Hand-over note: rail cart for explosion-proof test rooms

The customer fits out vehicle test rooms where fuel vapour can be present. They need an electric flat cart on two rails to carry a car into and out of each room. They fit about 20 rooms a year, one cart each, and their own technicians service it.

**Load and travel**
- Cars up to 3.5 t, at most 60% on one axle; wheelbase from 2.4 m, tyre centres 1.4 to 1.6 m apart.
- Cars drive on and off over one end, from docks 200 mm above the rail head.
- At least 4.3 m of clear deck.
- 20 m of level track, at 18 m/min or more.

**Site**
- 15 kg/m rails, head 43 mm wide, 1,750 mm between inner faces. They lie flush in the floor, beside flange grooves 40 mm wide and 20 mm deep. Humps up to 2 mm.
- 380 V three-phase, up to 1.5 kW, by a cable in a drag chain outside one rail. The chain's end link has M8 holes at 100 x 40 mm.
- The floor may be drilled and marked at the stations.
- Gas group IIB, T4, IP54. Any housing meant to contain an explosion must take 7.5 bar.

**Limits**
- 5.9 x 2.35 m overall; nothing more than 400 mm above the deck.
- Only the wheels may come within 15 mm of the floor.
- Under 1.7 t, for the hall crane.

**Behaviour**
- Worked by radio and from the cart; stops by itself at stations.
- Stops before it touches a person anywhere ahead, in either direction. Take a 70 mm leg as the smallest target.
- Stays put while a car drives on or off, even if the car brakes at 1.5 m/s².

We are a steel fabrication shop. No machine of ours takes a frame this long after welding, and two fitters do the assembly.

The designer's answer:

## What the loads come to

The heavier car axle puts 0.6 x 34.3 = 20.6 kN on the deck, 10.3 kN a tyre. Cart and car together weigh about 5 t. Rolling at 1% takes 0.5 kN and accelerating at 0.1 m/s² another 0.5 kN, so the drive must pull 1.0 kN. A 3.5 t car braking at 1.5 m/s² pushes the cart with 5.3 kN. That is five times the driving force, so holding the cart is a separate problem.

## A deck too low for its motor

From deck underside to rail head there are 194 mm, and 15 of those must stay free. A flameproof motor of the size needed has a 200 mm flange and a terminal box on top.

| Choice | Taken | Rejected, and why |
|---|---|---|
| Drive | on the deck, at the closed end | under the deck: the motor doesn't fit |
| Driven axle | two short axles and a floating shaft | one long axle: four bearings in line on an unmachined frame |
| Middle wheels | sprung | rigid: a rail hump unloads the driven wheels |
| Holding at a dock | pin into the floor | brake: the wheels slide |

Cars use only one end, so drive and control box stand side by side across the other. They leave 4.8 m of deck.

## A frame 130 mm deep

Two box girders run under or just outside the tyres, 220 mm wide and welded from 6 mm plate. A rolled hollow section would have to be cut open at every wheel; laser-cut plates come with those openings.

With the heavier axle at mid-span, the moment is 20.6 x 4.27 / 4 = 22 kN m, or 11 per girder, plus at most 3.7 for the cart's own weight. The weakest section near mid-span is where the bottom flange opens for the middle wheels. Its modulus is about 98 cm³ without the wheel plates, which gives 150 MPa against S235's 235.

Ten channels, 100 x 50 x 5, tie the girders at 460 mm pitch. Three rows of stringers share load among them, and one row backs the deck's long seam.

## Six wheels on uneven rails

The frame's stiffness at mid-span is about 3.4 kN/mm. On a 2 mm hump, a rigid middle pair would take 2.9 kN off the driven pair, which carries only about 7 kN empty.

So the middle wheels run in swing arms under 94 N/mm springs. Pivot to wheel is 170 mm and pivot to spring 310, so the pair carries 3.3 kN and 0.63 kN more per millimetre of rise. The same hump now costs the driven wheels 0.5 kN. A post inside each spring stops the wheel after 12 mm up and 3.4 down.

## Torque to a low axle

| At the drive axle | N m |
|---|---|
| Needed: 1.0 kN x 0.075 m | 75 |
| Motor, held to 5 N m: 5 x 32.6 x 0.88 | 143 |
| Brake, with the gears' drag: 6 x 32.6 / 0.88 | 222 |

A 1.1 kW motor with a 29:1 cycloidal reducer drives a chain from 16 to 18 teeth. At 1,420 rpm the 150 mm treads run at 20.5 m/min.

The chain must turn round an axle only 75 mm above the rail head. With 25.4 mm pitch, 18 teeth have a pitch radius of 73 mm, which leaves no room for a case. A 12.7 mm triplex chain has 37 mm, and its case clears the floor by 25. It pulls 6.1 kN against the brake and breaks at 44.5.

Each driven wheel sits between two self-aligning flange bearings 156 mm apart. At about 15 kN a wheel, the 44 mm seat bends with 15,000 x 156 / 4 / 8,360 = 70 MPa. Against the brake, the chain pulls 94 mm outside the inner bearing and bends the 40 mm journal with 6,100 x 94 / 6,280 = 91 MPa. C45 yields above 300. As the axle turns, the press fit's notch raises the seat's stress to about 70 x 2.5 = 175 MPa, against a fatigue limit of some 250. Jaw couplings and a line shaft join the two axles, so they need not be in line. Loaded, the driven pair carries an estimated 14 kN or more, good for 2.1 kN at a friction of 0.15.

The brake's torque is set by the bearing beside the chain. In a full brake stop, after a failed ramp or a power cut, the chain loads it with 6.1 x 250 / 156 = 9.8 kN and the wheel with 7.5. Added straight, that is 17.3 kN, against a static rating of some 18. That is too close for an estimated wheel load: load, rating and the brake's tolerance must be settled before release, or a larger bearing chosen. A brake of 12 N m would bring 27, and a damaged bearing could run hot among vapour. So the brake is ordered set to 6 N m, and the inverter holds the 7.4 N m motor to 5, which can't turn through it.

## Holding against a braking car

Empty, the driven wheels grip with about 7 x 0.15 = 1.1 kN, whatever the brake can do. A 29 mm C45 pin therefore drops 25 mm into a floor socket. Its guide ends 30 mm above the floor, so the pin bends with 5,300 x 42 / 2,394 = 93 MPa. A switch blocks the drive until the pin is up. The pin is on one side only, so the flanges take 5.3 x 1.025 / 4.27 = 1.3 kN sideways.

## Electrics among vapour

The control box is bought as a certified flameproof enclosure with its entries tapped to order; we drill nothing in it. At 1.5 times 7.5 bar the lid is pushed with 1.125 x 330 x 840 = 312 kN, or 13.0 kN on each of 24 M12 bolts drawn up to 55.

Cables enter through compound-filled glands, the supply through a potted inlet. Front sensor leads run inside the end beam, tied to bars across its mouth. The rear scanner's cable has a conduit through the cross members. A bracket tows the site's drag chain.

## Seeing a leg from under the deck

Safety laser scanners hang behind the end beams and look out beneath them. At the equipment end, the station switches must hang near their floor flags, in the scanners' view. One scanner would leave shadows estimated at up to 135 mm, so a second looks from the far girder.

If the motor's ramp fails, the cart runs 0.34 m/s x 1.4 s, then slides 0.14 m: 0.6 m in all. The brake gives at least 6 x 32.6 / 0.075 = 2,600 N at the treads, of which the motor's rotor takes an estimated 300; the rest still exceeds the 2.1 kN of grip. The fields reach 1.0 m.

## What the main pieces are made from

At 20 carts a year nothing pays for a press tool.

| Pieces | Material | Process | What it asks |
|---|---|---|---|
| Webs, flanges, ribs, cheeks, lugs | S235 plate, 6 to 15 | laser, some tapped | flat outlines |
| End beams, cross members, bearers | S235 channel | saw, drill | square ends |
| Loaded deck | S235 checker plate, 6 | bought sheared | no holes |
| Deck under the equipment | S235 plate, 6 | laser, tap | plain surface |
| Axles, line shaft, wheel and pivot pins | C45 | turn or face, mill, grind | bar sizes |
| Wheels | 42CrMo4 | turn, harden, grind the bore | round forms |
| Dock pin; its guide | C45; S235 tube | turn, zinc; saw, mill | slot cut from one side |
| Housing, chain guard, chain pan | S235 sheet, 2 to 3 | laser, bend | simple bends |
| Bearing shims | DC01 sheet | laser | chosen at assembly |
| Keepers, nut bars | S235 flat bar | saw, drill or tap, zinc | stock sections |

Gearmotor, chain, bearings, scanners and switchgear are bought.

## Building and servicing it

The wheel plates are welded in a levelled jig. After painting, the wheelset goes in from below with 2 mm of room at each bearing unit. Shims of 1 to 3 mm fill the gaps, so the frame needs no machining. Each unit bears up against a welded block, which spares its bolts the wheel load.

Gearmotor, control box, cables and housing follow. The housing has an arch open below and lifts off over the cables. Two jack screws tension the chain from above, and nut bars under the deck need no second spanner.

## Check against the brief

| Target | Verdict |
|---|---|
| 3.5 t car | girders met by static calculation, 150 MPa against 235; deck plate under a tyre, and fatigue at the welded openings for the buyer's number of trips, to be worked out before release; load test to follow |
| Clear deck 4.3 m | met, 4.8 |
| Dock height 200 mm | met empty; dip under a car's axle to be measured |
| 5.9 x 2.35 m; 400 mm above deck | plan met: 5.33 x 2.10, with 0.25 left for the supply plug and its cable's bend; height met with the box lid shut, 347, but missed while it swings open, 204 + 445 = 649: the buyer must be asked to allow this for servicing |
| 15 mm floor clearance | met with new wheels and the dock pin up: 17.5 under the station switches, about 1 less with a car's axle on the tail. Only 1.5 is left for wheel wear, so the switches must hang higher |
| Under 1.7 t | estimated 1.4 to 1.5; to be weighed |
| 18 m/min; 1.5 kW | met: 20.5; at most 5 x 148.7 = 0.74 kW at the motor shaft, so about 1.1 from the supply, with losses of a quarter and 0.1 for controls |
| Rails, grooves, 2 mm humps | rails and grooves met: flanges 15 wide and 12 deep; treads overhang the heads by up to 12, so the floor there mustn't stand proud. A hump under one corner wheel is to be tested |
| Drag chain | met: M8 holes at 100 x 40 |
| Radio, controls on the cart, station stops | fitted; station stops not shown: the switches hang 17.5 above the floor but are sure of only 0.81 x 20 = 16.2, so a type with longer range is needed; stopping accuracy to be tested |
| IIB T4, IP54, 7.5 bar | units bought to suit; whole cart to be assessed |
| Holds a braking car | not met: the pin is strong enough, but nothing ensures that it is down; guide weld and web estimated under 80 MPa, to be tested |
| Stops for a 70 mm leg | not met in the last 0.25 m to a dock; elsewhere to be tested with a rod across the whole width |

Weak spots, accepted only where no change is named:
- Things up to about 56 mm across can still hide beside the front sensors. A 70 mm leg may then show only 14: the scanner's maker must confirm that this trips it, or the sensors must move.
- The last 0.25 m to a dock is driven at creep speed with a key held, on a shortened field. This field, 0.25 m long, then meets the dock itself and can't guard a leg in the gap: each dock needs a recess at scanner height, deeper than the field, under a lip that still carries a tyre.
- The 55 kg box lid takes both fitters.
- The dock pin is dropped by hand, and nothing stops a car from driving on without it. Each dock needs a barrier that opens only while a switch in the floor socket senses the pin; that adds wiring fit for vapour at every dock.

Neither the recesses nor the barriers are in the model that follows. Next, their shape and wiring at each dock must be settled with the buyer; this holds up release.

design.py (build123d, millimetres) builds the pieces and their assembly, and ends with product, the parts list, where each made piece names the folder of its shop programs. Its other words: bodies: what moves as one, the first standing still; joins: how the copies of a body hold; joints: a tree, each at 0 in the pose drawn; holds_by: the pair that keeps a setting, or hand, or load; flexible: thin and springy; stops: copies that meet at the end of a range; couples: gears, screws, belts and cables; rolls: how it runs on the floor; springs: their two ends; cables: drawn only; order: each copy with the way it comes from, and how far; show: about six seconds of the product at work; along: threaded on before the wire is fixed; digs: goes into the ground; in_place: wound, tied or threaded where it sits; carries: the load of its use; yearly: how many are made in a year; spec: the ratings, loads, sizes and flows of such a product; drives: what moves each axis; tools: tool points with their payload; unit: two parts of one bought reducer or screw. Part 1 of 4:

FILE: design.py
"""Explosion-proof low-deck rail transfer cart, 3.5 t."""
import math
from functools import cache

from build123d import *


# ---- Frame
DECK_L, DECK_W, DECK_HEIGHT = 5300, 2020, 200  # the deck's height counts from the rail head
DECK_LIP = 10  # the deck stands out over the frame all round
LENGTH, WIDTH = DECK_L - 2 * DECK_LIP, DECK_W - 2 * DECK_LIP
RAIL_HEAD = 12  # the flanges reach this far below it
DECK = RAIL_HEAD + DECK_HEIGHT
PLATE = 6
UNDER = DECK - PLATE
BEAM_H, BEAM_W, BEAM_T = 130, 55, 6  # channel of the end beams; the long girders are as deep, and welded from plate as thick
BEAM_Z = UNDER - BEAM_H / 2
INNER_Y = 780  # the girders reach in so far, under a car's tyres
GIRDER_Y = (INNER_Y + WIDTH / 2) / 2
COPE_PLAY = 0.5
NOTCH_L, NOTCH_TOP = 185, DECK - 70  # the bearing units rise into these notches
OPENING, OPENING_Z, OPENING_XS = 98, DECK - 69, (722, 5060)
CROSS_H, CROSS_W, CROSS_T = 100, 50, 5
CROSS_XS = [555 + 460 * i for i in range(10)]
CROSS_Z = UNDER - CROSS_H / 2
SEAM_Y = 500  # the deck's one seam along the cart
STRINGER_YS = (-SEAM_Y, 0, SEAM_Y)  # they back the seam, and share a load among the cross members
STRINGER_L, END_STRINGER_L = CROSS_XS[1] - CROSS_XS[0] - CROSS_T, LENGTH - BEAM_T - CROSS_XS[-1] - CROSS_T
STRINGER_H = CROSS_H - CROSS_T - COPE_PLAY
BEARER_H, BEARER_W, BEARER_YS = 65, 40, (-610, -490, 280)  # under gearmotor and control box
BEARER_L = CROSS_XS[0] - BEAM_W
RIB_T, RIB_SNIPE = 8, 8  # ribs tie the two webs of each girder
RIB_L, RIB_H = WIDTH / 2 - INNER_Y - 2 * BEAM_T, BEAM_H - BEAM_T
LUG_OUT, LUG_T, LUG_HOLE, LUG_HOLE_OUT, LUG_R, LUG_XS = 50, 12, 20, 22, 10, (1215, 4395)
CONDUIT_D, CONDUIT_WALL, CONDUIT_HOLE, CONDUIT_Y, CONDUIT_PAST = 22, 1.5, 22.5, 150, 20
CONDUIT_X, CONDUIT_Z = CROSS_XS[0] - CONDUIT_PAST, CROSS_Z - (CONDUIT_HOLE - CONDUIT_D) / 2
CONDUIT_L = CROSS_XS[-1] - CROSS_XS[0] + CROSS_T + 2 * CONDUIT_PAST
TOW_L, TOW_BOLTS = 160, (100, 40)  # on the far side: tows the site's drag chain, which lies in a trough outside the rails

# ---- Dock pin, on the far side: dropped into a socket in the floor, it holds the cart while a car drives on or off
LOCK_D, LOCK_L, LOCK_TIP, LOCK_TAP, LOCK_KNOB_AT = 29, 150, 4, 12, 86
LOCK_TUBE, LOCK_BORE, LOCK_TUBE_L, LOCK_FLAT, LOCK_SLOT = 50, 30, 108, 23, 9
LOCK_X, LOCK_Y, LOCK_Z, LOCK_DROP = 115, (WIDTH + LOCK_TUBE) / 2, RAIL_HEAD + 30, 55
LOCK_PIN_X = LOCK_X - (LOCK_BORE - LOCK_D) / 2  # its knob draws it against the slotted side of the guide
LOCK_SLOT_X, LOCK_SLOT_RUN = LOCK_KNOB_AT - LOCK_DROP / 2, LOCK_DROP - (LOCK_SLOT - 8)  # the knob's M8 stud stops at both ends
LOCK_POCKET, LOCK_POCKET_DEPTH = 16, 6  # the knob clamps only the raised pin; screwed home on the lowered one, its hub stands free in this pocket and takes none of the car's push
LOCK_SWITCH_Z, LOCK_SWITCH_GAP = 180, 4  # a switch sees the head of the pin only while its tip is clear of the floor
TOW_X = LOCK_X + (LOCK_TUBE + TOW_L) / 2  # the guide is welded to the end of the tow bracket too
STIFFENER_W = 45  # a strip laid flat from the end beam to the first rib backs the web behind the guide, and lets the corner scanner pass

# ---- Deck
EDGE_X, TREAD_X = 45, 460  # tread plate before and behind; between them plain plate, which the shop can cut and tap, under the housing and the box
EDGE_L = EDGE_X + DECK_LIP
TREAD_L, TREAD_W = LENGTH + DECK_LIP - TREAD_X, DECK_W / 2 + SEAM_Y  # one sheet of the coil's width; a strip makes up the rest
STRIP_W = DECK_W - TREAD_W
STUD_PITCH, STUD_BAND, STUD_L, STUD_W, STUD_H = 45, 8, 28, 8, 1.4  # the rolled lentils are drawn with flat flanks

# ---- Wheels, for 15 kg/m light rail (head 43 wide) at an inner gauge of 1750
GAUGE, FLANGE_PLAY = 1750, 5
WHEEL_D, WHEEL_W, WHEEL_EDGE = 150, 70, 2
FLANGE_D, FLANGE_T, FLANGE_TIP, FLANGE_ROOT_R = WHEEL_D + 2 * RAIL_HEAD, 15, 12, 3
AXLE_Z = RAIL_HEAD + WHEEL_D / 2
DRIVE_X = 430
MIDDLE_X, END_X = 2845, 4700  # the idlers
WHEEL_Y = GAUGE / 2 - FLANGE_PLAY - FLANGE_T  # back of the flange
CHEEK_L, CHEEK_T, CHEEK_R = 280, 15, 10  # a cheek plate stands on each side of every wheel
CHEEK_SPAN = 110  # over both cheeks
CHEEK_IN, CHEEK_OUT = GIRDER_Y - CHEEK_SPAN / 2, GIRDER_Y + CHEEK_SPAN / 2
CHEEK_DROP, CHEEK_SLOT = 35, 56
SHAFT_D, AXLE_L, CENTRE_D = 40, 500, 8  # ground to h6 between centres
AXLE_IN = WIDTH / 2 - AXLE_L
HUB_D, HUB_L, HUB_SLIT, HUB_KEY_L, CLAMP_OUT, CLAMP_SEAT = 80, 45, 2, 36, 30, 10  # jaw coupling, size 38, with clamping hubs
HUB_GAP, JAWS, JAW_L, JAW_IN, SPIDER_T, SPIDER_BORE = 24, 4, 21, 48, 18, 38
LINE_END = AXLE_IN - HUB_GAP  # a line shaft floats between the two wheel axles; each coupling bears 1 degree, so the axles need not be in line
KEY_W, KEY_H, KEY_L, KEY_SEAT, KEY_RISE = 12, 8, 50, 5, 3.3  # DIN 6885 for shafts of 40 and 44
KEY_TOP = SHAFT_D / 2 + KEY_RISE
UNIT_L, UNIT_W, UNIT_BOLTS, UNIT_HOLE, UNIT_FLANGE, UNIT_H = 175, 100, 144, 16, 15, 36  # UCFL208; the ball seat in which its insert swivels is drawn straight
UNIT_MID, UNIT_SEAT, UNIT_RIM, UNIT_RING, UNIT_RING_Z = 21, 80, 51.8, 49.2, 2
UNIT_SHIM = 2  # between unit and cheek, 1 to 3 as measured: room for the wheelset to go in, and for the weldment's scatter
THRUST = (60, 15, 20)  # each unit bears up against a block on its cheek, so that its bolts don't carry the wheel's load
GRUB_Z, GRUB_L, GRUB_WAYS = 43, 6, (-30, -150)
# The driven wheels are pressed on against a collar, H7/s6: the fit alone holds 0.9 kN m or more, and the hub's stress stays under 160 MPa.
WHEEL_BORE, WHEEL_PRESS, AXLE_COLLAR, AXLE_LEAD = 44, 0.05, 50, 43
WHEEL_SEAT, WHEEL_KEY_TOP = WHEEL_BORE + WHEEL_PRESS, WHEEL_BORE / 2 + KEY_RISE
SHOULDER_IN, SHOULDER_OUT = CHEEK_IN - UNIT_SHIM - UNIT_RING_Z, CHEEK_OUT + UNIT_SHIM + UNIT_RING_Z  # the bearings' inner rings stop here
BEARING_D, BEARING_W, BEARING_RIM = 90, 23, 58  # 6308
SEAT_D, PIN_D = BEARING_D - 0.03, SHAFT_D + 0.012  # N7 for the ring that turns, k6 for the one that stands; both are tight, so the bearings have C4 clearance
LIP_T, LIP_BORE, COLLAR_D, COLLAR_W = 8, 80, 50, 8
CIRCLIP_T, GROOVE_D, GROOVE_W = 3, 93.5, 3.15  # DIN 472 for a bore of 90
GROOVE_Z = LIP_T + 2 * BEARING_W + COLLAR_W
PIN_PLAY, PIN_FLATS, PIN_SLOT = 0.5, 32, 32.5
PIN_L = CHEEK_SPAN - 2 * PIN_PLAY
PIN_DROP = SHAFT_D / 2 + PIN_PLAY
KEEPER_L, KEEPER_W, KEEPER_T, KEEPER_SCREWS, KEEPER_TAP = 90, CHEEK_T, 8, 64, 16

# ---- The middle wheels run in sprung arms; x from their axle
# The pair carries 3.3 kN, and 0.63 kN more for each millimetre that it rises. The frame sags 7 mm at most under 3.5 t.
# The driven wheels keep 7 kN empty and 14 to 28 kN loaded; a hump of 2 mm in the rails takes 0.5 kN of that.
PIVOT_X, SPRING_X, ARM_TOP, ARM_EYE, ARM_R = -170, 140, 55, 24, 10
BUSH_D, BUSH_BORE, BUSH_FLANGE, BUSH_WALL = 23, 20, 30, 1.5  # ISO 3547
PIVOT_D, PIVOT_FLATS, PIVOT_SLOT, ARM_PLAY = BUSH_BORE - 0.05, 16, 16.5, 1
PIVOT_DROP = BUSH_BORE / 2 + PIN_PLAY
ARM_CHEEK_XS, ARM_CHEEK_SPAN = (-230, 205), CHEEK_SPAN + 2 * (BUSH_WALL + ARM_PLAY + CHEEK_T)
PIVOT_L = ARM_CHEEK_SPAN - 2 * PIN_PLAY
ARM_GAP = CHEEK_SPAN - 2 * CHEEK_T
TIE_X, TIE_H, SPRING_SEAT_L, SPRING_SEAT_HOLE = -130, 60, 86, 28
SPRING_D, SPRING_WIRE, SPRING_COILS, SPRING_FREE = 70, 10, 5, 119  # 94 N/mm
SPRING_Z, PAD_Z = AXLE_Z - PIN_DROP + CHEEK_T, UNDER - CHEEK_T
GUIDE_D, GUIDE_L, GUIDE_EDGE, GUIDE_STEM, GUIDE_STEM_L, GUIDE_SPIGOT_L, GUIDE_TAP = 45, 86, 1, 22, 45, 12, 25  # the post in the spring: its shoulder is the upper stop
DROP_WASHER = (13, 37, 3)  # ISO 7093; the lower stop
CHEEK_XS = [(DRIVE_X - CHEEK_L / 2, DRIVE_X + CHEEK_L / 2), (MIDDLE_X + ARM_CHEEK_XS[0], MIDDLE_X + ARM_CHEEK_XS[1]), (END_X - CHEEK_L / 2, END_X + CHEEK_L / 2)]
RIB_XS = sorted([x for a, b in CHEEK_XS for x in (a - RIB_T / 2, b + RIB_T / 2)] + [*LUG_XS, 1960, 3700])
STIFFENER_L = RIB_XS[0] + RIB_T / 2 - BEAM_W

# ---- Drive
MOTOR_RPM, MOTOR_LIMIT, REDUCER_RATIO, EFFICIENCY = 1420, 5, 29, 0.88  # the motor is rated 7.4 N m; the inverter holds it to 5, below the brake's 6
# A fine triplex chain keeps the axle's sprocket small. It pulls 2 kN running and 6.1 kN against the brake, and breaks at 44.5.
CHAIN_PITCH, CHAIN_LINKS, ROLLER_D, LINK_H, LINK_INSIDE, LINK_T, LINK_PLAY, CHAIN_PIN, CHAIN_W = 12.7, 72, 8.51, 11.8, 7.75, 1.5, 0.15, 4.45, 44.9  # 08B-3
STRANDS = [13.92 * k for k in (-1, 0, 1)]
MOTOR_TEETH, AXLE_TEETH, TOOTH_W, TOOTH_TIP, SPROCKET_L = 16, 18, 7, 2.8, 55
MOTOR_HUB, AXLE_HUB, SET_SCREW_L = 50, 58, 8
HUB_END = STRANDS[0] - TOOTH_W / 2 + SPROCKET_L  # from the middle strand
SET_SCREW_AT = HUB_END - 8
MOTOR_R, AXLE_R = (CHAIN_PITCH / 2 / math.sin(math.pi / n) for n in (MOTOR_TEETH, AXLE_TEETH))
CHAIN_C = 349.23  # centre distance that 72 pitches give
CHAIN_Y = -718
HUB_MID = CHAIN_Y + HUB_END - SPROCKET_L / 2
RATIO = REDUCER_RATIO * AXLE_TEETH / MOTOR_TEETH
BASE_T, BASE_XS, BASE_W, SLOT_W = 15, (-167, 183), 160, 13.5
SLOT_SLACK, SLOT_TAKE_UP = 4, 18  # to close a new chain, and to take up 2% of wear
SLOT_X, SLOT_TRAVEL = (SLOT_SLACK - SLOT_TAKE_UP) / 2, SLOT_SLACK + SLOT_TAKE_UP
REDUCER_H, REDUCER_FOOT, REDUCER_FOOT_T, REDUCER_BOLTS = 140, (290, 150), 22, (250, 100)  # XWD3
OUTPUT_D, OUTPUT_L, OUTPUT_KEY_W, OUTPUT_KEY_TOP = 35, 55, 10, 20.8
FOOT_MID, MOTOR_FACE, MOTOR_TAIL, BRAKE_L, ENCODER_L, COWL_L = 90, 250, 500, 70, 30, 60  # from the output shaft's shoulder
ENCODER_D, ENCODER_ENTRY, ENCODER_ENTRY_Z = 110, 20, 100
ENCODER_Y, FAN_Y = MOTOR_TAIL + BRAKE_L + ENCODER_L / 2, MOTOR_TAIL + BRAKE_L + ENCODER_L
MOTOR_Z = DECK + BASE_T + REDUCER_H
MOTOR_X = DRIVE_X - math.sqrt(CHAIN_C ** 2 - (MOTOR_Z - AXLE_Z) ** 2)
MOTOR_Y = CHAIN_Y + HUB_END
MOTOR_BOLTS = [(sx * REDUCER_BOLTS[0] / 2, sy * REDUCER_BOLTS[1] / 2) for sx in (-1, 1) for sy in (-1, 1)]
MOTOR_ENTRIES, MOTOR_ENTRY_Y, MOTOR_ENTRY_Z = (-25, 25), 455, 125
MOTOR_LEADS_Y = 2  # its cables come down here, clear of the fan's inlet
JACK_L, JACK_H, JACK_T, JACK_SCREWS, JACK_Z, JACK_GAP, JACK_SCREW_L = 130, 30, 15, 80, 13, 18, 60
NUT_BAR_L, NUT_BAR_W, NUT_BAR_T = 290, 30, 15  # under the deck: the chain is tensioned from above, with one spanner
CHAIN_SLOT, CHAIN_SLOT_X = (185, 54), 342
GUARD_T, GUARD_L, GUARD_H, GUARD_FOOT, GUARD_ROOF, GUARD_SCREWS, GUARD_SCREW_OUT = 2, 290, 230, 125, 62, 220, 110
GUARD_X, GUARD_Y = 295, -754
# Below the deck the chain runs in a case, whose pan is a skid with a ramp at each end, backed by two thick sides; x from the axle.
# It clears the rail head by 25, as the bearing units do, and the chain by 4.5.
CASE_XS, CASE_YS, CASE_T, CASE_RAMP, CASE_SLOT, CASE_TAP = (-185, 70), (-759, -664), 12, 35, 52, 12
PAN_T, PAN_DROP, PAN_LIP, PAN_GAP, PAN_HOLE = 3, UNIT_W / 2, 58, 0.5, 7.6
CASE_W, CASE_DROP = CASE_YS[1] - CASE_YS[0], PAN_DROP - PAN_T - PAN_GAP
CASE_SCREWS = [(Vector(x - s * CASE_RAMP / 2, CASE_RAMP / 2 - CASE_DROP), Vector(s, -1).normalized()) for s, x in zip((-1, 1), CASE_XS)]  # the middle of each ramp, and the way it looks

# ---- Housing
HOUSING_L, HOUSING_W, HOUSING_H, HOUSING_T, HOUSING_BEND_R = 440, 1025, 345, 3, 3
HOUSING_X, HOUSING_NEAR = 230, -980
HOUSING_FAR = HOUSING_NEAR + HOUSING_W
HOUSING_Y = HOUSING_NEAR + HOUSING_W / 2
HOUSING_FOOT, HOUSING_SCREW_IN, HOUSING_SCREW_XS, HOUSING_HOLE = 75, 60, (-160, 160), 8
VENT_L, VENT_W, VENT_PITCH, VENT_ROWS, VENT_YS, VENT_Z = 120, 8, 20, 7, (250, 400), 170
COVER_T, COVER_SKIRT, COVER_PLAY, COVER_CORNER, COVER_EAR = 2, 34, 2.5, 0.25, 3
COVER_L, COVER_W = HOUSING_L + 2 * (COVER_PLAY + COVER_T), HOUSING_W + 2 * (COVER_PLAY + COVER_T)
BOSS_DROP, BOSS_HOLE, BOSS_YS, BOSS_X = 18, 16.2, (-420, 420), -150  # three screws hold the lid, at the back and the far side
TAB, TAB_HOLE, TAB_Z = 26, 8, DECK + 218
ARCH_XS, ARCH_H, ARCH_R = (110, 375), 170, 10  # the cables pass through an arch that is open below, so that the housing lifts off over them

# ---- Flameproof control box: bought certified and pressure tested, with its entries tapped
# Its 24 bolts, class 10.9, are drawn up to 55 kN each and yield at 79. At 1.5 times an explosion's 7.5 bar they carry 56, and the joint gapes 0.06 of the 0.2 allowed.
BOX_X, BOX_Y = 220, 555
BOX_W, BOX_L, BOX_H, BOX_R = 350, 860, 192, 6
BOX_T, BOX_END_T = 14, 10
FOOT_L, FOOT_W, FOOT_T, FOOT_Y, FOOT_BOLTS = 320, 60, 12, 175, 240
BOX_Z, BOX_NEAR, BOX_FAR = DECK + FOOT_T, BOX_Y - BOX_L / 2, BOX_Y + BOX_L / 2
RIM_OUT, RIM_R, RIM_T = 40, 12, 16  # the flame path is 50 wide
BOLT_OUT, BOLTS_LONG, BOLTS_SHORT = 20, 9, 5
JOINT_Z = BOX_Z + BOX_H
LID_H, CROWN_T, CROWN_EDGE, LID_T = 46, 10, 4, 10
LID_Z = JOINT_Z + LID_H
LID_RIB, LID_RIB_YS = (25, 35), (-285, -165, -45, 107.5, 260)  # between the units in the lid
HOOP_XS, HOOP_DROP, HOOP_T = (119, 157), 42, 3  # keeps the lid's leads out of the joint
BUTTONS, SELECTOR, MAIN_SWITCH = [(30, 10), (30, 75)], (100, 10), (100, 140)  # from the middle of the lid
STOP, METER, AERIAL = (100, 75), (0, 180), (100, -100)
UNIT_THREAD, STEM_L, CONTACT_L = 25, 16, 30  # M25 x 1.5
COLLAR_H, PRESS = 12, 4
RATING, RATING_T, RATING_AT = (45, 70), 1, (-118, 10)
HANDLE_D, HANDLE_SPAN, HANDLE_H, HANDLE_R, HANDLE_AT, HANDLE_FOOT = 8, 90, 27, 12, (-160, -15), (20, 4)
HINGE_YS, HINGE_OUT, HINGE_EYE, HINGE_ARM, HINGE_T, HINGE_HOLE, HINGE_GAP = (-170, 170), 15, 13, 30, 12, 11, 1
LID_OPENS, HEEL_L, HEEL_W = 100, 30, 14  # past the top of its swing the lid rests, with a heel on each lug under the box's flange
HINGE_X = BOX_X + BOX_W / 2 + RIM_OUT + HINGE_OUT
STAY_AT, STAY_HOLE = (-22, 22.5), 6.6  # there a padlock or pin through heel and lug locks it open
JACK_HOLE_X = -146  # an M12 hole in each end of the lid's flange breaks the joint, and takes an eye bolt: two fitters lift 170 N each
# Nothing but the box's own hinges and the edge of the housing's tab stands within 30 of the mouth of the flame joint (IEC 60079-14, group IIB).
GLAND_Z, GLAND_THREAD_L, GLAND_NUT = DECK + 100, 12, 16
GLAND_L = {20: 56, 25: 62}  # barrier glands: their nuts stand clear of the flange, where a spanner swings
ALARM_GLAND, SENSOR_GLAND, BRAKE_GLAND, MOTOR_GLAND, FRONT_GLAND, REAR_GLAND = (80 + 56 * i for i in range(6))  # the last two are the scanners'
ENCODER_GLAND, CORNER_GLAND, UPPER_GLAND_Z = (BRAKE_GLAND + MOTOR_GLAND) / 2, (FRONT_GLAND + REAR_GLAND) / 2, GLAND_Z + 48  # the second is the corner scanner's
GLANDS = {20: [*[(x, GLAND_Z) for x in (ALARM_GLAND, BRAKE_GLAND, FRONT_GLAND, REAR_GLAND)], *[(x, UPPER_GLAND_Z) for x in (ENCODER_GLAND, CORNER_GLAND)]],
          25: [(x, GLAND_Z) for x in (SENSOR_GLAND, MOTOR_GLAND)]}  # M20 and M25 x 1.5
INLET_X, INLET_D, INLET_L, INLET_THREAD, INLET_NECK = 242, 56, 62, 32, 14  # in the far end wall, at the side of the cart; M32 x 1.5
RISER_Y, BIG_HOLE, SMALL_HOLE = -50, 25, 12  # holes for grommets

# ---- Inside the control box
POST_D, POST_H, POST_TAP = 16, 20, 11
PANEL_W, PANEL_L, PANEL_T, PANEL_Y = 300, 770, 4, 575
WINDOW_W, WINDOW_YS, WINDOW_R = 230, ((305, 415), (485, 660)), 10  # against pressure piling: 32% of the box's section is open at the plate (IEC 60079-1 asks 20)
POSTS = [(x, y) for x in (-135, 135) for y in (-370, -25, 370)]
EARTH_INSIDE, EARTH_OUTSIDE, EARTH_DECK = (312, 165), (262, DECK + 50), (277, 66)  # earth posts: on the box's floor, on its gland wall (x, z) and on the deck
EARTH_LUG_T, EARTH_WASHER_T = 0.8, 0.7
PANEL_Z = BOX_Z + BOX_T + POST_H + PANEL_T
DIN_L, DIN_W, DIN_H, DIN_T, DIN_TROUGH, DIN_SCREWS, DIN_YS = 290, 35, 7.5, 1, 27, 276, (270, 450, BOX_Y + MAIN_SWITCH[1])  # EN 60715
MODULES = {  # middle x, rail, width, depth, height
    "Barrier": (118, 0, 60, 100, 105), "Terminal row": (278, 0, 165, 48, 45),
    "Power supply": (120, 1, 65, 120, 105), "Safety relay": (180, 1, 45, 100, 105), "Contactor": (255, 1, 45, 80, 90), "Radio receiver": (322, 1, 70, 90, 60),
    "Controller": (150, 2, 125, 90, 70), "Main breaker": (BOX_X + MAIN_SWITCH[0], 2, 45, 90, 90)}
# The main switch's shaft ends in a blade, which leaves the breaker only at OFF. An Oldham coupling takes up the 1.8 by which lid and plate may lie off:
# the blade slides along the slot of a slider, which floats 2.5 each way across it in the breaker's dog; the slot's funnel catches a blade that is 5 off.
DOG_D, DOG_H, DOG_HEAD, DOG_TOP = 20, 10, 40, 12
SLIDER_W, SLIDER_L, SLIDER_NECK, SLIDER_FOOT_ZS, SLIDER_TOP, SLIDER_FLOAT, SLIDER_PLAY = 16, 20, 10, (5, 8), 28, 2.5, 0.05
SWITCH_SHAFT, BLADE_T, BLADE_L, BLADE_IN, BLADE_ROOM, BLADE_EDGE, FUNNEL = 8, 4, 15, 11, 2.5, 1, 4
RESISTOR, RESISTOR_AT, RESISTOR_SCREWS = (116, 40, 20), (280, 764), [(-66, 0), (66, 0)]
INVERTER, INVERTER_AT, INVERTER_SCREWS = (80, 130, 125), (300, 870), [(-30, -73), (30, -73), (-30, 73), (30, 73)]
BOARD, BOARD_T, BOARD_AT, BOARD_HOLES, STANDOFF_H = (138, 76), 1.6, (155, 845), [(x, y) for x in (-64, 64) for y in (-33, 33)], 10
BOARD_PLUGS = {"supply": (-42, -1), "inputs": (0, -1), "alarm": (-42, 1), "brake": (-14, 1), "start": (14, 1), "run": (42, 1)}  # x, and which long edge
WIRE_Z = PANEL_Z + 32

# ---- Sensors and alarm
SENSOR_T = 25
STRAP_W, STRAP_T, STRAP_TOP = 40, 5, DECK - 12
SWITCH_YS, SWITCH_STRAP_L, SWITCH_Z, SWITCH, SWITCH_SCREWS, SWITCH_LEAD_Z = (535, 675, 815), 163, DECK - 155, (32, 55), [(-9, 17), (9, 17)], DECK - 75
EYE_YS, EYE_STRAP_L, EYE_Z, EYE, EYE_SCREWS, EYE_LEAD_Z, LENS_UP = (-692, -612), 143, DECK - 114, (38, 76), [(-10, -24), (-10, 20)], DECK - 45, 6
LENS_D = 18
SCANNER_PAD, SCANNER_PAD_T, SCANNER_FLANGE, SCANNER_SCREWS = 170, 10, 140, [(x, y) for x in (-58, 58) for y in (-58, 58)]
SCANNER_D, SCANNER_H, SCANNER_WINDOW, SCANNER_ENTRY = 120, 118, (96, 84, 36), 90  # they hang head down behind the end beams, and scan from under them
SCANNER_IN, SCANNER_Z = BEAM_W + SCANNER_PAD / 2, UNDER - SCANNER_PAD_T
CORNER_Y = INNER_Y + BEAM_T + SCANNER_PAD / 2  # the equipment end has a second scanner, in the far girder: each of the two sees what the sensors on their straps hide from the other
SCANNERS = [(LENGTH - SCANNER_IN, CONDUIT_Y, 1), (SCANNER_IN, -CONDUIT_Y, -1), (SCANNER_IN, CORNER_Y, -1)]  # x, y and the way it looks
SCANNER_LEAD_D, CORNER_LEAD_X, CORNER_RISER_Y = 8, SCANNER_IN + SCANNER_ENTRY + 26, 15  # the corner scanner's cable passes the inner web, and rises through the deck inside the housing
LIMIT_X, LIMIT_YS, LIMIT_Z, LIMIT, LIMIT_SCREWS, LIMIT_STRAP = 290, (-330, -200), DECK - 80, (42, 90), [(-14, -20), (14, 10)], (60, 125)
JUNCTION, JUNCTION_AT, EAR_T, ENTRY_L, ENTRY_Z = (130, 200, 70), (180, 150), 6, 20, DECK - 50
JUNCTION_SCREWS = [(x, y) for x in (-77, 77) for y in (-85, 85)]
FRONT_ENTRIES, LIMIT_ENTRIES = [26 * (k - 2.5) for k in range(6)], (45, 15)
LOCK_SWITCH_X = LOCK_PIN_X - LOCK_D / 2 - LOCK_SWITCH_GAP - SWITCH[1] / 2
BRUSH_Y, BRUSH_SCREWS = 750, [(-22, 0), (-42, 0)]
CABLE_HOLE_X = 30
LOCK_LEAD_Y, LOCK_LEAD_Z = 965, 110  # the dock switch's lead enters the end beam from below, outside the rail
CABLE_BAR_W, CABLE_BAR_T, CABLE_BAR_YS = 20, 5, (-400, 0, 370, 660)  # bars across the end beam's mouth keep the sensors' leads in it; the leads are tied to each
ALARM, ALARM_AT, LENS_T = (46, 136, 82), (15, 222, DECK + 79), 24
YOKE_T, YOKE_H, YOKE_REACH, KNOB_STUD = 3, 70, 52, 16
YOKE_SCREWS, YOKE_TAP = 80, 9  # blind holes in the wall of the box
TURRET_D, TURRET_H, TURRET_Y = 44, 46, -22

# ---- Fasteners: across flats or head diameter, and head height
HEXAGON = {10: (16, 6.4), 12: (18, 7.5), 14: (21, 8.8)}
CAP = {4: (7, 3), 6: (10, 5), 8: (13, 6)}
PAN = {3: (5.6, 2.4), 4: (8, 3.1)}
NUT_H = {10: 8.4}
SPRING_WASHER = {12: (12.2, 21.1, 2.5), 14: (14.2, 24.1, 3)}
WASHER = {6: (6.4, 12, 1.6), 12: (13, 24, 2.5), 14: (15, 28, 2.5)}
TAP_ROOM = 4  # a blind hole is drilled this much deeper than its thread
CLEAR = {3: 3.2, 4: 4.5, 6: 6.6, 8: 9, 10: 11, 12: 13.5}
CUT = Mode.SUBTRACT
X, Y, Z = Vector(1, 0, 0), Vector(0, 1, 0), Vector(0, 0, 1)


def place(x, y, z, up=Z, right=X):
    """A place with the piece's z along up and its x along right."""
    return Location(Plane((x, y, z), x_dir=right, z_dir=up))


def block(xs, ys, zs, mode=Mode.ADD):
    with Locations((sum(xs) / 2, sum(ys) / 2, sum(zs) / 2)):
        Box(abs(xs[1] - xs[0]), abs(ys[1] - ys[0]), abs(zs[1] - zs[0]), mode=mode)


def rod(d, start, way, length, mode=Mode.ADD):
    with Locations(Plane(start, z_dir=way)):
        Cylinder(d / 2, length, align=(Align.CENTER, Align.CENTER, Align.MIN), mode=mode)


def both(size):
    return -size / 2, size / 2


def flat(width, height, thickness, holes=(), radius=0):
    """A rectangular plate about the origin; holes are (x, y, diameter)."""
    with BuildPart() as plate:
        with BuildSketch():
            RectangleRounded(width, height, radius) if radius else Rectangle(width, height)
            for x, y, d in holes:
                with Locations((x, y)):
                    Circle(d / 2, mode=CUT)
        extrude(amount=thickness)
    return plate.part


def folded(points, thickness, radius, length):
    """A folded sheet, length along x. points: the (y, z) corners of the middle of its thickness."""
    with BuildPart() as sheet:
        with BuildSketch(Plane.YZ):
            with BuildLine():
                FilletPolyline(*points, radius=radius + thickness / 2)
            trace(line_width=thickness)
        extrude(amount=length / 2, both=True)
    return sheet.part


# ================================================================ Frame
def channel(start, end, height, width, wall):
    """A channel along x, lying on its back."""
    with BuildPart() as beam:
        with BuildSketch(Plane.YZ.offset(start)):
            Rectangle(height, width, align=(Align.CENTER, Align.MIN))
            with Locations((0, wall)):
                Rectangle(height - 2 * wall, width, align=(Align.CENTER, Align.MIN), mode=CUT)
        extrude(amount=end - start)
    return beam.part


def web(start, end):
    """A web of the two long box girders, notched for a bearing unit of the drive axle."""
    with BuildPart() as plate:
        block((start, end), both(BEAM_H), (0, BEAM_T))
        block((DRIVE_X - NOTCH_L / 2, DRIVE_X + NOTCH_L / 2), (-BEAM_H, NOTCH_TOP - BEAM_Z), (0, BEAM_T), CUT)
    return plate.part


@cache
def make_outer_web():
    with BuildPart() as plate:
        add(web(0, LENGTH))
        with BuildSketch():
            with Locations(*[(x, OPENING_Z - BEAM_Z) for x in OPENING_XS]):
                Rectangle(OPENING, OPENING)
        extrude(amount=BEAM_T, mode=CUT)
    return plate.part


@cache
def make_inner_web():
    with BuildPart() as plate:
        add(web(BEAM_T, LENGTH - BEAM_T))
        for xs in ((0, BEAM_W), (LENGTH - BEAM_W, LENGTH)):  # coped into the end beams
            for s in (-1, 1):
                block(xs, (s * (BEAM_H / 2 - BEAM_T - COPE_PLAY), s * BEAM_H), (0, BEAM_T), CUT)
        for z in (SWITCH_LEAD_Z, LOCK_LEAD_Z):
            rod(SMALL_HOLE, (CABLE_HOLE_X, z - BEAM_Z, 0), Z, BEAM_T, CUT)
        rod(BIG_HOLE, (CORNER_LEAD_X, CROSS_Z - BEAM_Z, 0), Z, BEAM_T, CUT)
    return plate.part


@cache
def make_bottom_flange():
    with BuildPart() as plate:
        block((DRIVE_X + CHEEK_L / 2, LENGTH - BEAM_W), both(RIB_L), (0, BEAM_T))
        with BuildSketch():
            for (a, b), span in zip(CHEEK_XS[1:], (ARM_CHEEK_SPAN, CHEEK_SPAN)):  # the cheeks and their wheel reach through
                with Locations(((a + b) / 2, 0)):
                    Rectangle(b - a + 2 * COPE_PLAY, span + 2 * COPE_PLAY)
        extrude(amount=BEAM_T, mode=CUT)
    return plate.part


FRONT_LEADS = [(y - SENSOR_T / 2, EYE_LEAD_Z) for y in EYE_YS] + [(y - SENSOR_T / 2, SWITCH_LEAD_Z) for y in SWITCH_YS]
FRONT_HOLES = [(y, z - BEAM_Z, SMALL_HOLE) for y, z in FRONT_LEADS]
LOCK_LEAD_HOLE = (LOCK_LEAD_Y, -BEAM_H / 2, CABLE_HOLE_X)  # in the lower flange
CROSS_HOLES = [(y, 0, CONDUIT_HOLE) for y in (-CONDUIT_Y, CONDUIT_Y)]
TOW_HOLES = [(x, y, CLEAR[8]) for x in both(TOW_BOLTS[0]) for y in both(TOW_BOLTS[1])] + [(0, 0, LUG_HOLE)]  # the chain's end link, and the shackle of the cable's pulling grip


def drilled_channel(length, height, width, wall, holes):
    with BuildPart() as beam:
        add(channel(*both(length), height, width, wall))
        for x, y, d in holes:
            rod(d, (x, y, 0), Z, wall, CUT)
    return beam.part


def make_end_beam_front():
    with BuildPart() as beam:
        add(drilled_channel(WIDTH - 2 * BEAM_T, BEAM_H, BEAM_W, BEAM_T, FRONT_HOLES))
        rod(SMALL_HOLE, LOCK_LEAD_HOLE, Y, BEAM_T, CUT)
    return beam.part


@cache
def make_cable_bar():
    return flat(BEAM_H, CABLE_BAR_W, CABLE_BAR_T)


def make_end_beam_rear():
    return channel(*both(WIDTH - 2 * BEAM_T), BEAM_H, BEAM_W, BEAM_T)


def make_tow_bracket():
    return drilled_channel(TOW_L, CROSS_H, CROSS_W, CROSS_T, TOW_HOLES)


@cache
def make_cross_member():
    return drilled_channel(2 * INNER_Y, CROSS_H, CROSS_W, CROSS_T, CROSS_HOLES)


@cache
def make_bearer():
    return channel(0, BEARER_L, BEARER_H, BEARER_W, CROSS_T)


@cache
def make_rib():
    with BuildPart() as rib:
        with BuildSketch() as outline:
            Rectangle(RIB_L, RIB_H)
            chamfer(outline.vertices(), RIB_SNIPE)
        extrude(amount=RIB_T)
    return rib.part


def stringer(length):
    with BuildPart() as plate:
        with BuildSketch():
            Rectangle(length, STRINGER_H, align=(Align.MIN, Align.MAX))
            Rectangle(CROSS_W - CROSS_T + COPE_PLAY, CROSS_T + COPE_PLAY, align=(Align.MIN, Align.MAX), mode=CUT)  # coped into the channel
        extrude(amount=RIB_T)
    return plate.part


@cache
def make_stringer():
    return stringer(STRINGER_L)


@cache
def make_end_stringer():
    with BuildPart() as plate:
        add(stringer(END_STRINGER_L))
        block((END_STRINGER_L - BEAM_W + BEAM_T - COPE_PLAY, END_STRINGER_L), (-BEAM_T - COPE_PLAY, 0), (0, RIB_T), CUT)  # and into the end beam
    return plate.part


@cache
def make_lug():
    with BuildPart() as lug:
        with BuildSketch() as outline:
            Rectangle(LUG_OUT, BEAM_H, align=(Align.MIN, Align.CENTER))
            fillet(outline.vertices().group_by(Axis.X)[-1], LUG_R)
            with Locations((LUG_HOLE_OUT, 0)):
                Circle(LUG_HOLE / 2, mode=CUT)
        extrude(amount=LUG_T)
    return lug.part


def slot(drop, width, crown):
    """A slot about an axle, that is open below and ends in an arc of diameter crown."""
    with BuildSketch() as way:
        Circle(crown / 2)
        Rectangle(crown, 2 * drop, align=(Align.CENTER, Align.MAX))
        Rectangle(width, 4 * drop, mode=Mode.INTERSECT)
    return way.sketch


def cheek(drop, width, crown, xs=both(CHEEK_L)):
    """A slotted cheek plate about its axle."""
    way = slot(drop, width, crown)
    with BuildPart() as plate:
        with BuildSketch() as outline:
            with Locations((xs[0], -drop)):
                Rectangle(xs[1] - xs[0], UNDER - AXLE_Z + drop, align=(Align.MIN, Align.MIN))
            fillet(outline.vertices().group_by(Axis.Y)[0], CHEEK_R)
            add(way, mode=CUT)
        extrude(amount=CHEEK_T)
    return plate.part


def keeper_holes(drop):
    for x in both(KEEPER_SCREWS):
        rod(8, (x, -drop, CHEEK_T / 2), Y, KEEPER_TAP, CUT)  # M8
        rod(6.8, (x, -drop, CHEEK_T / 2), Y, KEEPER_TAP + TAP_ROOM, CUT)


@cache
def make_drive_cheek():
    with BuildPart() as plate:
        add(cheek(CHEEK_DROP, CHEEK_SLOT, CHEEK_SLOT))
        for x in both(UNIT_BOLTS):
            rod(14, (x, 0, 0), Z, CHEEK_T, CUT)  # M14
    return plate.part


@cache
def make_thrust_block():
    return flat(*THRUST)


@cache
def make_idler_cheek():
    with BuildPart() as plate:
        add(cheek(PIN_DROP, PIN_SLOT, SHAFT_D))
        keeper_holes(PIN_DROP)
    return plate.part


@cache
def make_arm_cheek():
    with BuildPart() as plate:
        add(cheek(PIVOT_DROP, PIVOT_SLOT, PIVOT_D, [x - PIVOT_X for x in ARM_CHEEK_XS]))
        keeper_holes(PIVOT_DROP)
    return plate.part


@cache
def make_spring_pad():
    return flat(SPRING_SEAT_L, ARM_CHEEK_SPAN - 2 * CHEEK_T, CHEEK_T, [(0, 0, GUIDE_STEM + COPE_PLAY)])


@cache
def make_spring_post():
    end = GUIDE_L + GUIDE_STEM_L
    with BuildPart() as post:
        rod(GUIDE_STEM, (0, 0, -GUIDE_SPIGOT_L), Z, GUIDE_SPIGOT_L + end)
        rod(GUIDE_D, (0, 0, 0), Z, GUIDE_L)
        edges = post.edges().filter_by(GeomType.CIRCLE).group_by(Axis.Z)
        chamfer([edges[0][0], edges[2].sort_by(SortBy.RADIUS)[-1], edges[-1][0]], GUIDE_EDGE)
        rod(12, (0, 0, end), -Z, GUIDE_TAP, CUT)  # M12
        rod(10.2, (0, 0, end), -Z, GUIDE_TAP + TAP_ROOM, CUT)
    return post.part


def tube(d, wall, length):
    with BuildPart() as body:
        with BuildSketch(Plane.YZ):
            Circle(d / 2)
            Circle(d / 2 - wall, mode=CUT)
        extrude(amount=length)
    return body.part


def make_conduit():
    return tube(CONDUIT_D, CONDUIT_WALL, CONDUIT_L)


def around(centre, spots):
    return [(centre[0] + x, centre[1] + y) for x, y in spots]


HOUSING_SCREWS = [(HOUSING_X + x, y) for y in (HOUSING_NEAR + HOUSING_SCREW_IN, HOUSING_FAR - HOUSING_SCREW_IN) for x in HOUSING_SCREW_XS]
GUARD_BOLTS = [(GUARD_X + x, GUARD_Y - GUARD_SCREW_OUT) for x in both(GUARD_SCREWS)]
BOX_BOLTS = [(BOX_X + x, BOX_Y + y) for y in (-FOOT_Y, FOOT_Y) for x in both(FOOT_BOLTS)]
HANGER_SCREWS = around(JUNCTION_AT, JUNCTION_SCREWS) + around((DRIVE_X, BRUSH_Y), BRUSH_SCREWS)
DECK_THREADS = HOUSING_SCREWS + GUARD_BOLTS + HANGER_SCREWS
REDUCER_SCREWS = around((MOTOR_X, MOTOR_Y + FOOT_MID), MOTOR_BOLTS)
RISERS = [(x, RISER_Y) for x in (SENSOR_GLAND, FRONT_GLAND, REAR_GLAND)] + [(CORNER_GLAND, CORNER_RISER_Y)]


def make_equipment_plate():
    with BuildPart() as plate:
        with BuildSketch():
            with Locations((TREAD_X, 0)):
                Rectangle(TREAD_X - EDGE_X, DECK_W, align=(Align.MAX, Align.CENTER))
            with Locations((CHAIN_SLOT_X, CHAIN_Y)):
                RectangleRounded(*CHAIN_SLOT, 2 * PLATE, mode=CUT)
            with Locations(*around((SLOT_X, 0), REDUCER_SCREWS)):
                SlotCenterToCenter(SLOT_TRAVEL, SLOT_W, mode=CUT)
            for spots, d in ((RISERS, BIG_HOLE), (BOX_BOLTS, CLEAR[10]), (DECK_THREADS, 6)):  # M6
                with Locations(*spots):
                    Circle(d / 2, mode=CUT)
        extrude(amount=PLATE)
    return plate.part


def checker_plate(length, width, start=None, smooth=lambda x, y: False):
    """Hot-rolled plate with a flat back; its solid lentils lie crosswise, row by row. start: the x of the first column; smooth: where they are ground off."""
    with BuildPart() as stud:
        with BuildSketch():
            Polygon((STUD_L / 2, 0), (0, STUD_W / 2), (-STUD_L / 2, 0), (0, -STUD_W / 2), align=None)
        loft([stud.pending_faces[0], Vertex(0, 0, STUD_H)], ruled=True)
    root, *flanks = stud.faces().sort_by(Axis.Z)
    step = STUD_PITCH / 2
    columns, rows = (int((size - STUD_L) / step) + 1 for size in (length, width))
    start = (1 - columns) / 2 * step if start is None else start
    spots = [Location((start + i * step, (j - (rows - 1) / 2) * step, PLATE), (0, 0, 45 if j % 2 else -45)) for i in range(columns) for j in range(rows) if (i + j) % 2 == 0]
    spots = [spot for spot in spots if not smooth(spot.position.X, spot.position.Y)]
    skin = [*flat(length, width, PLATE).faces().sort_by(Axis.Z)[:-1], *(flank.moved(spot) for spot in spots for flank in flanks)]
    cuts = [-length / 2, *(start + (i - 0.5) * step for i in range(STUD_BAND, columns, STUD_BAND)), length / 2]
    for a, b in zip(cuts, cuts[1:]):  # the top between the lentils, band by band
        band = Wire.make_polygon([(a, -width / 2, PLATE), (b, -width / 2, PLATE), (b, width / 2, PLATE), (a, width / 2, PLATE)])
        skin.append(Face(band, [root.outer_wire().moved(spot) for spot in spots if a < spot.position.X < b]))
    return Part([Solid(Shell(skin))])


def make_tread_plate():
    return checker_plate(TREAD_L, TREAD_W)


def make_tread_strip():
    return checker_plate(TREAD_L, STRIP_W)


def make_tread_edge():
    """The strip over the end beam; its lentils are ground off where the housing stands."""
    return checker_plate(EDGE_L, DECK_W, DECK_LIP - EDGE_L / 2, lambda x, y: x > 0 and y < HOUSING_FAR + STUD_L)


SCANNER_HOLES = [(x, y, 6) for x, y in SCANNER_SCREWS]  # M6


@cache
def make_scanner_pad():
    return flat(SCANNER_PAD, SCANNER_PAD, SCANNER_PAD_T, SCANNER_HOLES)


def strap_holes(screws, up):
    return [(x, y + up, 4) for x, y in screws]  # M4


SWITCH_STRAP_Z, EYE_STRAP_Z, LIMIT_STRAP_Z = STRAP_TOP - SWITCH_STRAP_L / 2, STRAP_TOP - EYE_STRAP_L / 2, UNDER - LIMIT_STRAP[1] / 2


@cache
def make_switch_strap():
    return flat(STRAP_W, SWITCH_STRAP_L, STRAP_T, strap_holes(SWITCH_SCREWS, SWITCH_Z - SWITCH_STRAP_Z))


@cache
def make_sensor_strap():
    return flat(STRAP_W, EYE_STRAP_L, STRAP_T, strap_holes(EYE_SCREWS, EYE_Z - EYE_STRAP_Z))


@cache
def make_limit_switch_strap():
    return flat(*LIMIT_STRAP, STRAP_T, strap_holes(LIMIT_SCREWS, LIMIT_Z - LIMIT_STRAP_Z))


LOCK_PAD_HOLES = strap_holes(SWITCH_SCREWS, 0)


def make_dock_switch_pad():
    return flat(STRAP_W, SWITCH[1], LUG_T, LOCK_PAD_HOLES)


def make_dock_stiffener():
    return flat(STIFFENER_L, STIFFENER_W, BEAM_T)


def make_dock_pin_guide():
    with BuildPart() as guide:
        add(tube(LOCK_TUBE, (LOCK_TUBE - LOCK_BORE) / 2, LOCK_TUBE_L))
        block((0, LOCK_TUBE_L), both(LOCK_TUBE), (LOCK_FLAT, LOCK_TUBE), CUT)  # the knob bears on this flat
        with BuildSketch():
            with Locations((LOCK_SLOT_X, 0)):
                SlotCenterToCenter(LOCK_SLOT_RUN, LOCK_SLOT)
        extrude(amount=LOCK_FLAT, mode=CUT)
        rod(LOCK_POCKET, (LOCK_KNOB_AT - LOCK_DROP, 0, LOCK_FLAT), -Z, LOCK_POCKET_DEPTH, CUT)
    return guide.part


def make_dock_pin():
    with BuildPart() as pin:
        rod(LOCK_D, (0, 0, 0), X, LOCK_L)
        chamfer(pin.edges().group_by(Axis.X)[0], LOCK_TIP)
        chamfer(pin.edges().group_by(Axis.X)[-1], 1)
        rod(8, (LOCK_KNOB_AT, 0, LOCK_D / 2), -Z, LOCK_TAP, CUT)  # M8
        rod(6.8, (LOCK_KNOB_AT, 0, LOCK_D / 2), -Z, LOCK_TAP + TAP_ROOM, CUT)
    return pin.part

# ================================================================ Running gear
def wheel(bore):
    """A single-flanged wheel, the back of its flange on z = 0. bore: (radius, z) from the outer face to the back."""
    tread, tip, e = WHEEL_D / 2, FLANGE_D / 2, WHEEL_EDGE
    with BuildPart() as body:
        with BuildSketch(Plane.XZ) as section:
            Polygon((tip - e, 0), (tip, e), (tip, FLANGE_TIP - e), (tip - e, FLANGE_TIP), (tread, FLANGE_T), (tread, WHEEL_W - e), (tread - e, WHEEL_W), *bore, align=None)
            fillet(section.vertices().sort_by_distance((tread, FLANGE_T, 0))[0], FLANGE_ROOT_R)
        revolve(axis=Axis.Z)
    return body.part


@cache
def make_drive_wheel():
    r = WHEEL_BORE / 2
    with BuildPart() as body:
        add(wheel([(r + 1, WHEEL_W), (r, WHEEL_W - 1), (r, 1), (r + 1, 0)]))
        block((0, WHEEL_KEY_TOP), both(KEY_W), (0, WHEEL_W), CUT)
    return body.part


@cache
def make_idler_wheel():
    r, groove, lip = SEAT_D / 2, GROOVE_D / 2, LIP_BORE / 2
    return wheel([(r + 1, WHEEL_W), (r, WHEEL_W - 1), (r, GROOVE_Z + GROOVE_W), (groove, GROOVE_Z + GROOVE_W), (groove, GROOVE_Z), (r, GROOVE_Z),
                  (r, LIP_T), (lip, LIP_T), (lip, 1), (lip + 1, 0)])


KEY_SEATS = [(AXLE_IN + HUB_L / 2, HUB_KEY_L, SHAFT_D), (-HUB_MID, KEY_L, SHAFT_D), (WHEEL_Y + WHEEL_W / 2, KEY_L, WHEEL_BORE)]  # middle, length and shaft: hub, sprocket (spare on the left axle) and wheel
LINE_KEY_SEATS = [(x, HUB_KEY_L, SHAFT_D) for x in both(2 * LINE_END - HUB_L)]
AXLE_OUT, SEAT_END, SEAT_LEAD = AXLE_IN + AXLE_L, WHEEL_Y + WHEEL_W, 2
CENTRE_DEPTH = CENTRE_D / 2 / math.tan(math.radians(30))


def key_seats(seats):
    for x, length, d in seats:
        with BuildSketch(Plane.XY.offset(d / 2 - KEY_SEAT)) as seat:
            with Locations((x, 0)):
                SlotOverall(length, KEY_W)
        extrude(seat.sketch, amount=2 * KEY_SEAT, mode=CUT)


@cache
def make_wheel_axle():
    steps = [(AXLE_IN, CENTRE_D), (AXLE_IN, SHAFT_D - 2), (AXLE_IN + 1, SHAFT_D), (SHOULDER_IN, SHAFT_D), (SHOULDER_IN, AXLE_COLLAR), (WHEEL_Y, AXLE_COLLAR), (WHEEL_Y, WHEEL_SEAT), (SEAT_END, WHEEL_SEAT),
             (SEAT_END + SEAT_LEAD, AXLE_LEAD), (SHOULDER_OUT, AXLE_LEAD), (SHOULDER_OUT, SHAFT_D), (AXLE_OUT - 1, SHAFT_D), (AXLE_OUT, SHAFT_D - 2), (AXLE_OUT, CENTRE_D)]
    with BuildPart() as shaft:
        with BuildSketch():
            Polygon((AXLE_IN + CENTRE_DEPTH, 0), *[(x, d / 2) for x, d in steps], (AXLE_OUT - CENTRE_DEPTH, 0), align=None)
        revolve(axis=Axis.X)
        key_seats(KEY_SEATS)
    return shaft.part


def make_line_shaft():
    with BuildPart() as shaft:
        rod(SHAFT_D, (-LINE_END, 0, 0), X, 2 * LINE_END)
        chamfer(shaft.edges().filter_by(GeomType.CIRCLE), 1)
        key_seats(LINE_KEY_SEATS)
    return shaft.part


def sectors(count, start):
    """The jaws of a coupling, or the gaps that take them."""
    half = math.tan(math.pi / JAWS / 4) * HUB_D
    with BuildSketch() as fan:
        with PolarLocations(0, count, start):
            Polygon((0, 0), (HUB_D, -half), (HUB_D, half), align=None)
        Circle(JAW_IN / 2, mode=CUT)
        Circle(HUB_D / 2, mode=Mode.INTERSECT)
    return fan.sketch


@cache
def make_coupling_hub():
    jaws = sectors(JAWS, 90 / JAWS)
    with BuildPart() as hub:
        add(ring(HUB_D, SHAFT_D, 0, HUB_L, 0))
        chamfer(hub.edges().filter_by(GeomType.CIRCLE).group_by(Axis.Z)[-1], 1)
        extrude(jaws, amount=JAW_L, dir=-Z)
        block((0, KEY_TOP), both(KEY_W), (0, HUB_L), CUT)
        block((-HUB_D, 0), both(HUB_SLIT), (0, HUB_L), CUT)
        for d, y, way in ((8, 0, -Y), (CLEAR[8], 0, Y), (14, CLAMP_SEAT, Y)):  # M8
            rod(d, (-CLAMP_OUT, y, HUB_L / 2), way, HUB_D, CUT)
    return hub.part


@cache
def make_coupling_spider():
    gaps = sectors(2 * JAWS, 90 / JAWS)
    with BuildPart() as spider:
        add(ring(HUB_D - 1, SPIDER_BORE, *both(SPIDER_T), 0))
        extrude(gaps, amount=SPIDER_T, both=True, mode=CUT)
        with PolarLocations((HUB_D + JAW_IN) / 4, 2 * JAWS):  # studs keep the hubs apart
            Cylinder(3, HUB_GAP)
    return spider.part


def pin_flats(length, flats):
    for end in (-1, 1):
        for side in (-1, 1):
            block((side * flats / 2, side * SHAFT_D), both(SHAFT_D), (end * (length / 2 - CHEEK_T), end * length), CUT)


@cache
def make_idler_pin():
    with BuildPart() as pin:
        Cylinder(PIN_D / 2, PIN_L)
        chamfer(pin.edges().filter_by(GeomType.CIRCLE), 1)
        Cylinder(COLLAR_D / 2, COLLAR_W)
        pin_flats(PIN_L, PIN_FLATS)
    return pin.part


@cache
def make_pivot_pin():
    with BuildPart() as pin:
        Cylinder(PIVOT_D / 2, PIVOT_L)
        chamfer(pin.edges().filter_by(GeomType.CIRCLE), 1)
        pin_flats(PIVOT_L, PIVOT_FLATS)
    return pin.part


@cache
def make_swing_arm_plate():
    way = slot(PIN_DROP, PIN_SLOT, SHAFT_D)
    with BuildPart() as plate:
        with BuildSketch() as outline:
            with Locations((PIVOT_X, -PIN_DROP)):
                Rectangle(SPRING_X + SPRING_SEAT_L / 2 - PIVOT_X, PIN_DROP + ARM_TOP, align=(Align.MIN, Align.MIN))
            fillet(outline.vertices().group_by(Axis.Y)[-1], ARM_R)
            with Locations((PIVOT_X, 0)):
                Circle(ARM_EYE)
                Circle(BUSH_D / 2, mode=CUT)
            add(way, mode=CUT)
        extrude(amount=CHEEK_T)
        chamfer(plate.edges().filter_by(GeomType.CIRCLE).filter_by(lambda edge: math.isclose(edge.radius, BUSH_D / 2)), 1)
        keeper_holes(PIN_DROP)
    return plate.part


@cache
def make_arm_tie():
    return flat(TIE_H, ARM_GAP, CHEEK_T)


@cache
def make_spring_seat():
    return flat(SPRING_SEAT_L, ARM_GAP, CHEEK_T, [(0, 0, SPRING_SEAT_HOLE)])


@cache
def make_wheel_spring():
    return ring(SPRING_D, SPRING_D - 2 * SPRING_WIRE, 0, PAD_Z - SPRING_Z, 0)


@cache
def make_pivot_bush():
    with BuildPart() as bush:
        add(ring(BUSH_D, BUSH_BORE, -CHEEK_T, 0, 0))
        add(ring(BUSH_FLANGE, BUSH_BORE, 0, BUSH_WALL, 0))
        chamfer(bush.edges().filter_by(GeomType.CIRCLE).group_by(Axis.Z)[0].sort_by(SortBy.RADIUS)[-1], 0.4)
        fillet(bush.edges().filter_by(GeomType.CIRCLE).group_by(Axis.Z)[-1].sort_by(SortBy.RADIUS)[0], 1)
    return bush.part


KEEPER_HOLES = [(x, 0, CLEAR[8]) for x in both(KEEPER_SCREWS)]


@cache
def make_keeper():
    return flat(KEEPER_L, KEEPER_W, KEEPER_T, KEEPER_HOLES)


@cache
def make_bearing_shim():
    way = slot(CHEEK_DROP, CHEEK_SLOT, CHEEK_SLOT)
    with BuildPart() as shim:
        with BuildSketch():
            (a, b), r, crown = both(UNIT_L), (UNIT_L - UNIT_BOLTS) / 2, UNIT_W / 2 - 10
            Polygon((a, -r), (-crown, -CHEEK_DROP), (crown, -CHEEK_DROP), (b, -r), (b, r), (crown, CHEEK_DROP), (-crown, CHEEK_DROP), (a, r), align=None)
            add(way, rotation=180, mode=CUT)  # it slides in from below
            with Locations(*[(x, 0) for x in both(UNIT_BOLTS)]):
                Circle(UNIT_HOLE / 2, mode=CUT)
        extrude(amount=UNIT_SHIM)
    return shim.part


@cache
def make_bearing_unit_housing():
    with BuildPart() as housing:
        with BuildSketch():
            Circle(UNIT_W / 2)
            with Locations(*[(x, 0) for x in both(UNIT_BOLTS)]):
                Circle((UNIT_L - UNIT_BOLTS) / 2)
            make_hull()
        extrude(amount=UNIT_FLANGE)
        with Locations((0, 0, UNIT_FLANGE)):
            Cone(UNIT_W / 2 - 2, UNIT_W / 2 - 4, UNIT_H - UNIT_FLANGE, align=(Align.CENTER, Align.CENTER, Align.MIN))
        rod(6, (0, 0, UNIT_MID + 5), X + Y, UNIT_W / 2 + 7)  # grease nipple
        rod(UNIT_SEAT, (0, 0, 0), Z, UNIT_H, CUT)
        for x in both(UNIT_BOLTS):
            rod(UNIT_HOLE, (x, 0, 0), Z, UNIT_FLANGE, CUT)
    return housing.part


def ring(outside, inside, bottom, top, edge=0.5):
    with BuildPart() as body:
        rod(outside, (0, 0, bottom), Z, top - bottom)
        rod(inside, (0, 0, bottom), Z, top - bottom, CUT)
        if edge:
            chamfer(body.edges().filter_by(GeomType.CIRCLE), edge)
    return body.part


@cache
def make_bearing_unit_outer_ring():
    with BuildPart() as body:
        add(ring(UNIT_SEAT, UNIT_RIM + 0.1, UNIT_MID / 2, UNIT_H - 2))
        rod(UNIT_SEAT - 12, (0, 0, UNIT_H - 4), Z, 2, CUT)  # the seal lies a little deep
    return body.part


GRUBS = [X.rotate(Axis.Z, turn) for turn in GRUB_WAYS]


@cache
def make_bearing_unit_inner_ring():
    with BuildPart() as body:
        add(ring(UNIT_RIM, SHAFT_D, UNIT_RING_Z, UNIT_RING_Z + UNIT_RING))
        for way in GRUBS:
            rod(8, (0, 0, GRUB_Z), way, UNIT_RIM, CUT)  # M8
    return body.part


@cache
def make_idler_bearing_outer_ring():
    with BuildPart() as body:
        add(ring(BEARING_D, BEARING_RIM + 0.1, 0, BEARING_W, 1))
        for z in (0, BEARING_W - 1):
            rod(LIP_BORE - 4, (0, 0, z), Z, 1, CUT)  # seals
    return body.part


@cache
def make_idler_bearing_inner_ring():
    return ring(BEARING_RIM, SHAFT_D, 0, BEARING_W, 1)


@cache
def make_circlip():
    with BuildPart() as clip:
        with BuildSketch():
            Circle(GROOVE_D / 2)
            with Locations((1.5, 0)):
                Circle(GROOVE_D / 2 - 6, mode=CUT)
            with Locations(*[(GROOVE_D / 2 - 8, y) for y in (-12, 12)]):
                Circle(5)
                Circle(1.75, mode=CUT)
            Rectangle(GROOVE_D, 14, align=(Align.MIN, Align.CENTER), mode=CUT)
        extrude(amount=CIRCLIP_T)
    return clip.part


def key(width, length):
    with BuildPart() as body:
        with BuildSketch():
            SlotOverall(length, width)
        extrude(amount=KEY_H)
    return body.part


@cache
def make_axle_key():
    return key(KEY_W, KEY_L)


@cache
def make_coupling_key():
    return key(KEY_W, HUB_KEY_L)


def make_output_key():
    return key(OUTPUT_KEY_W, KEY_L)
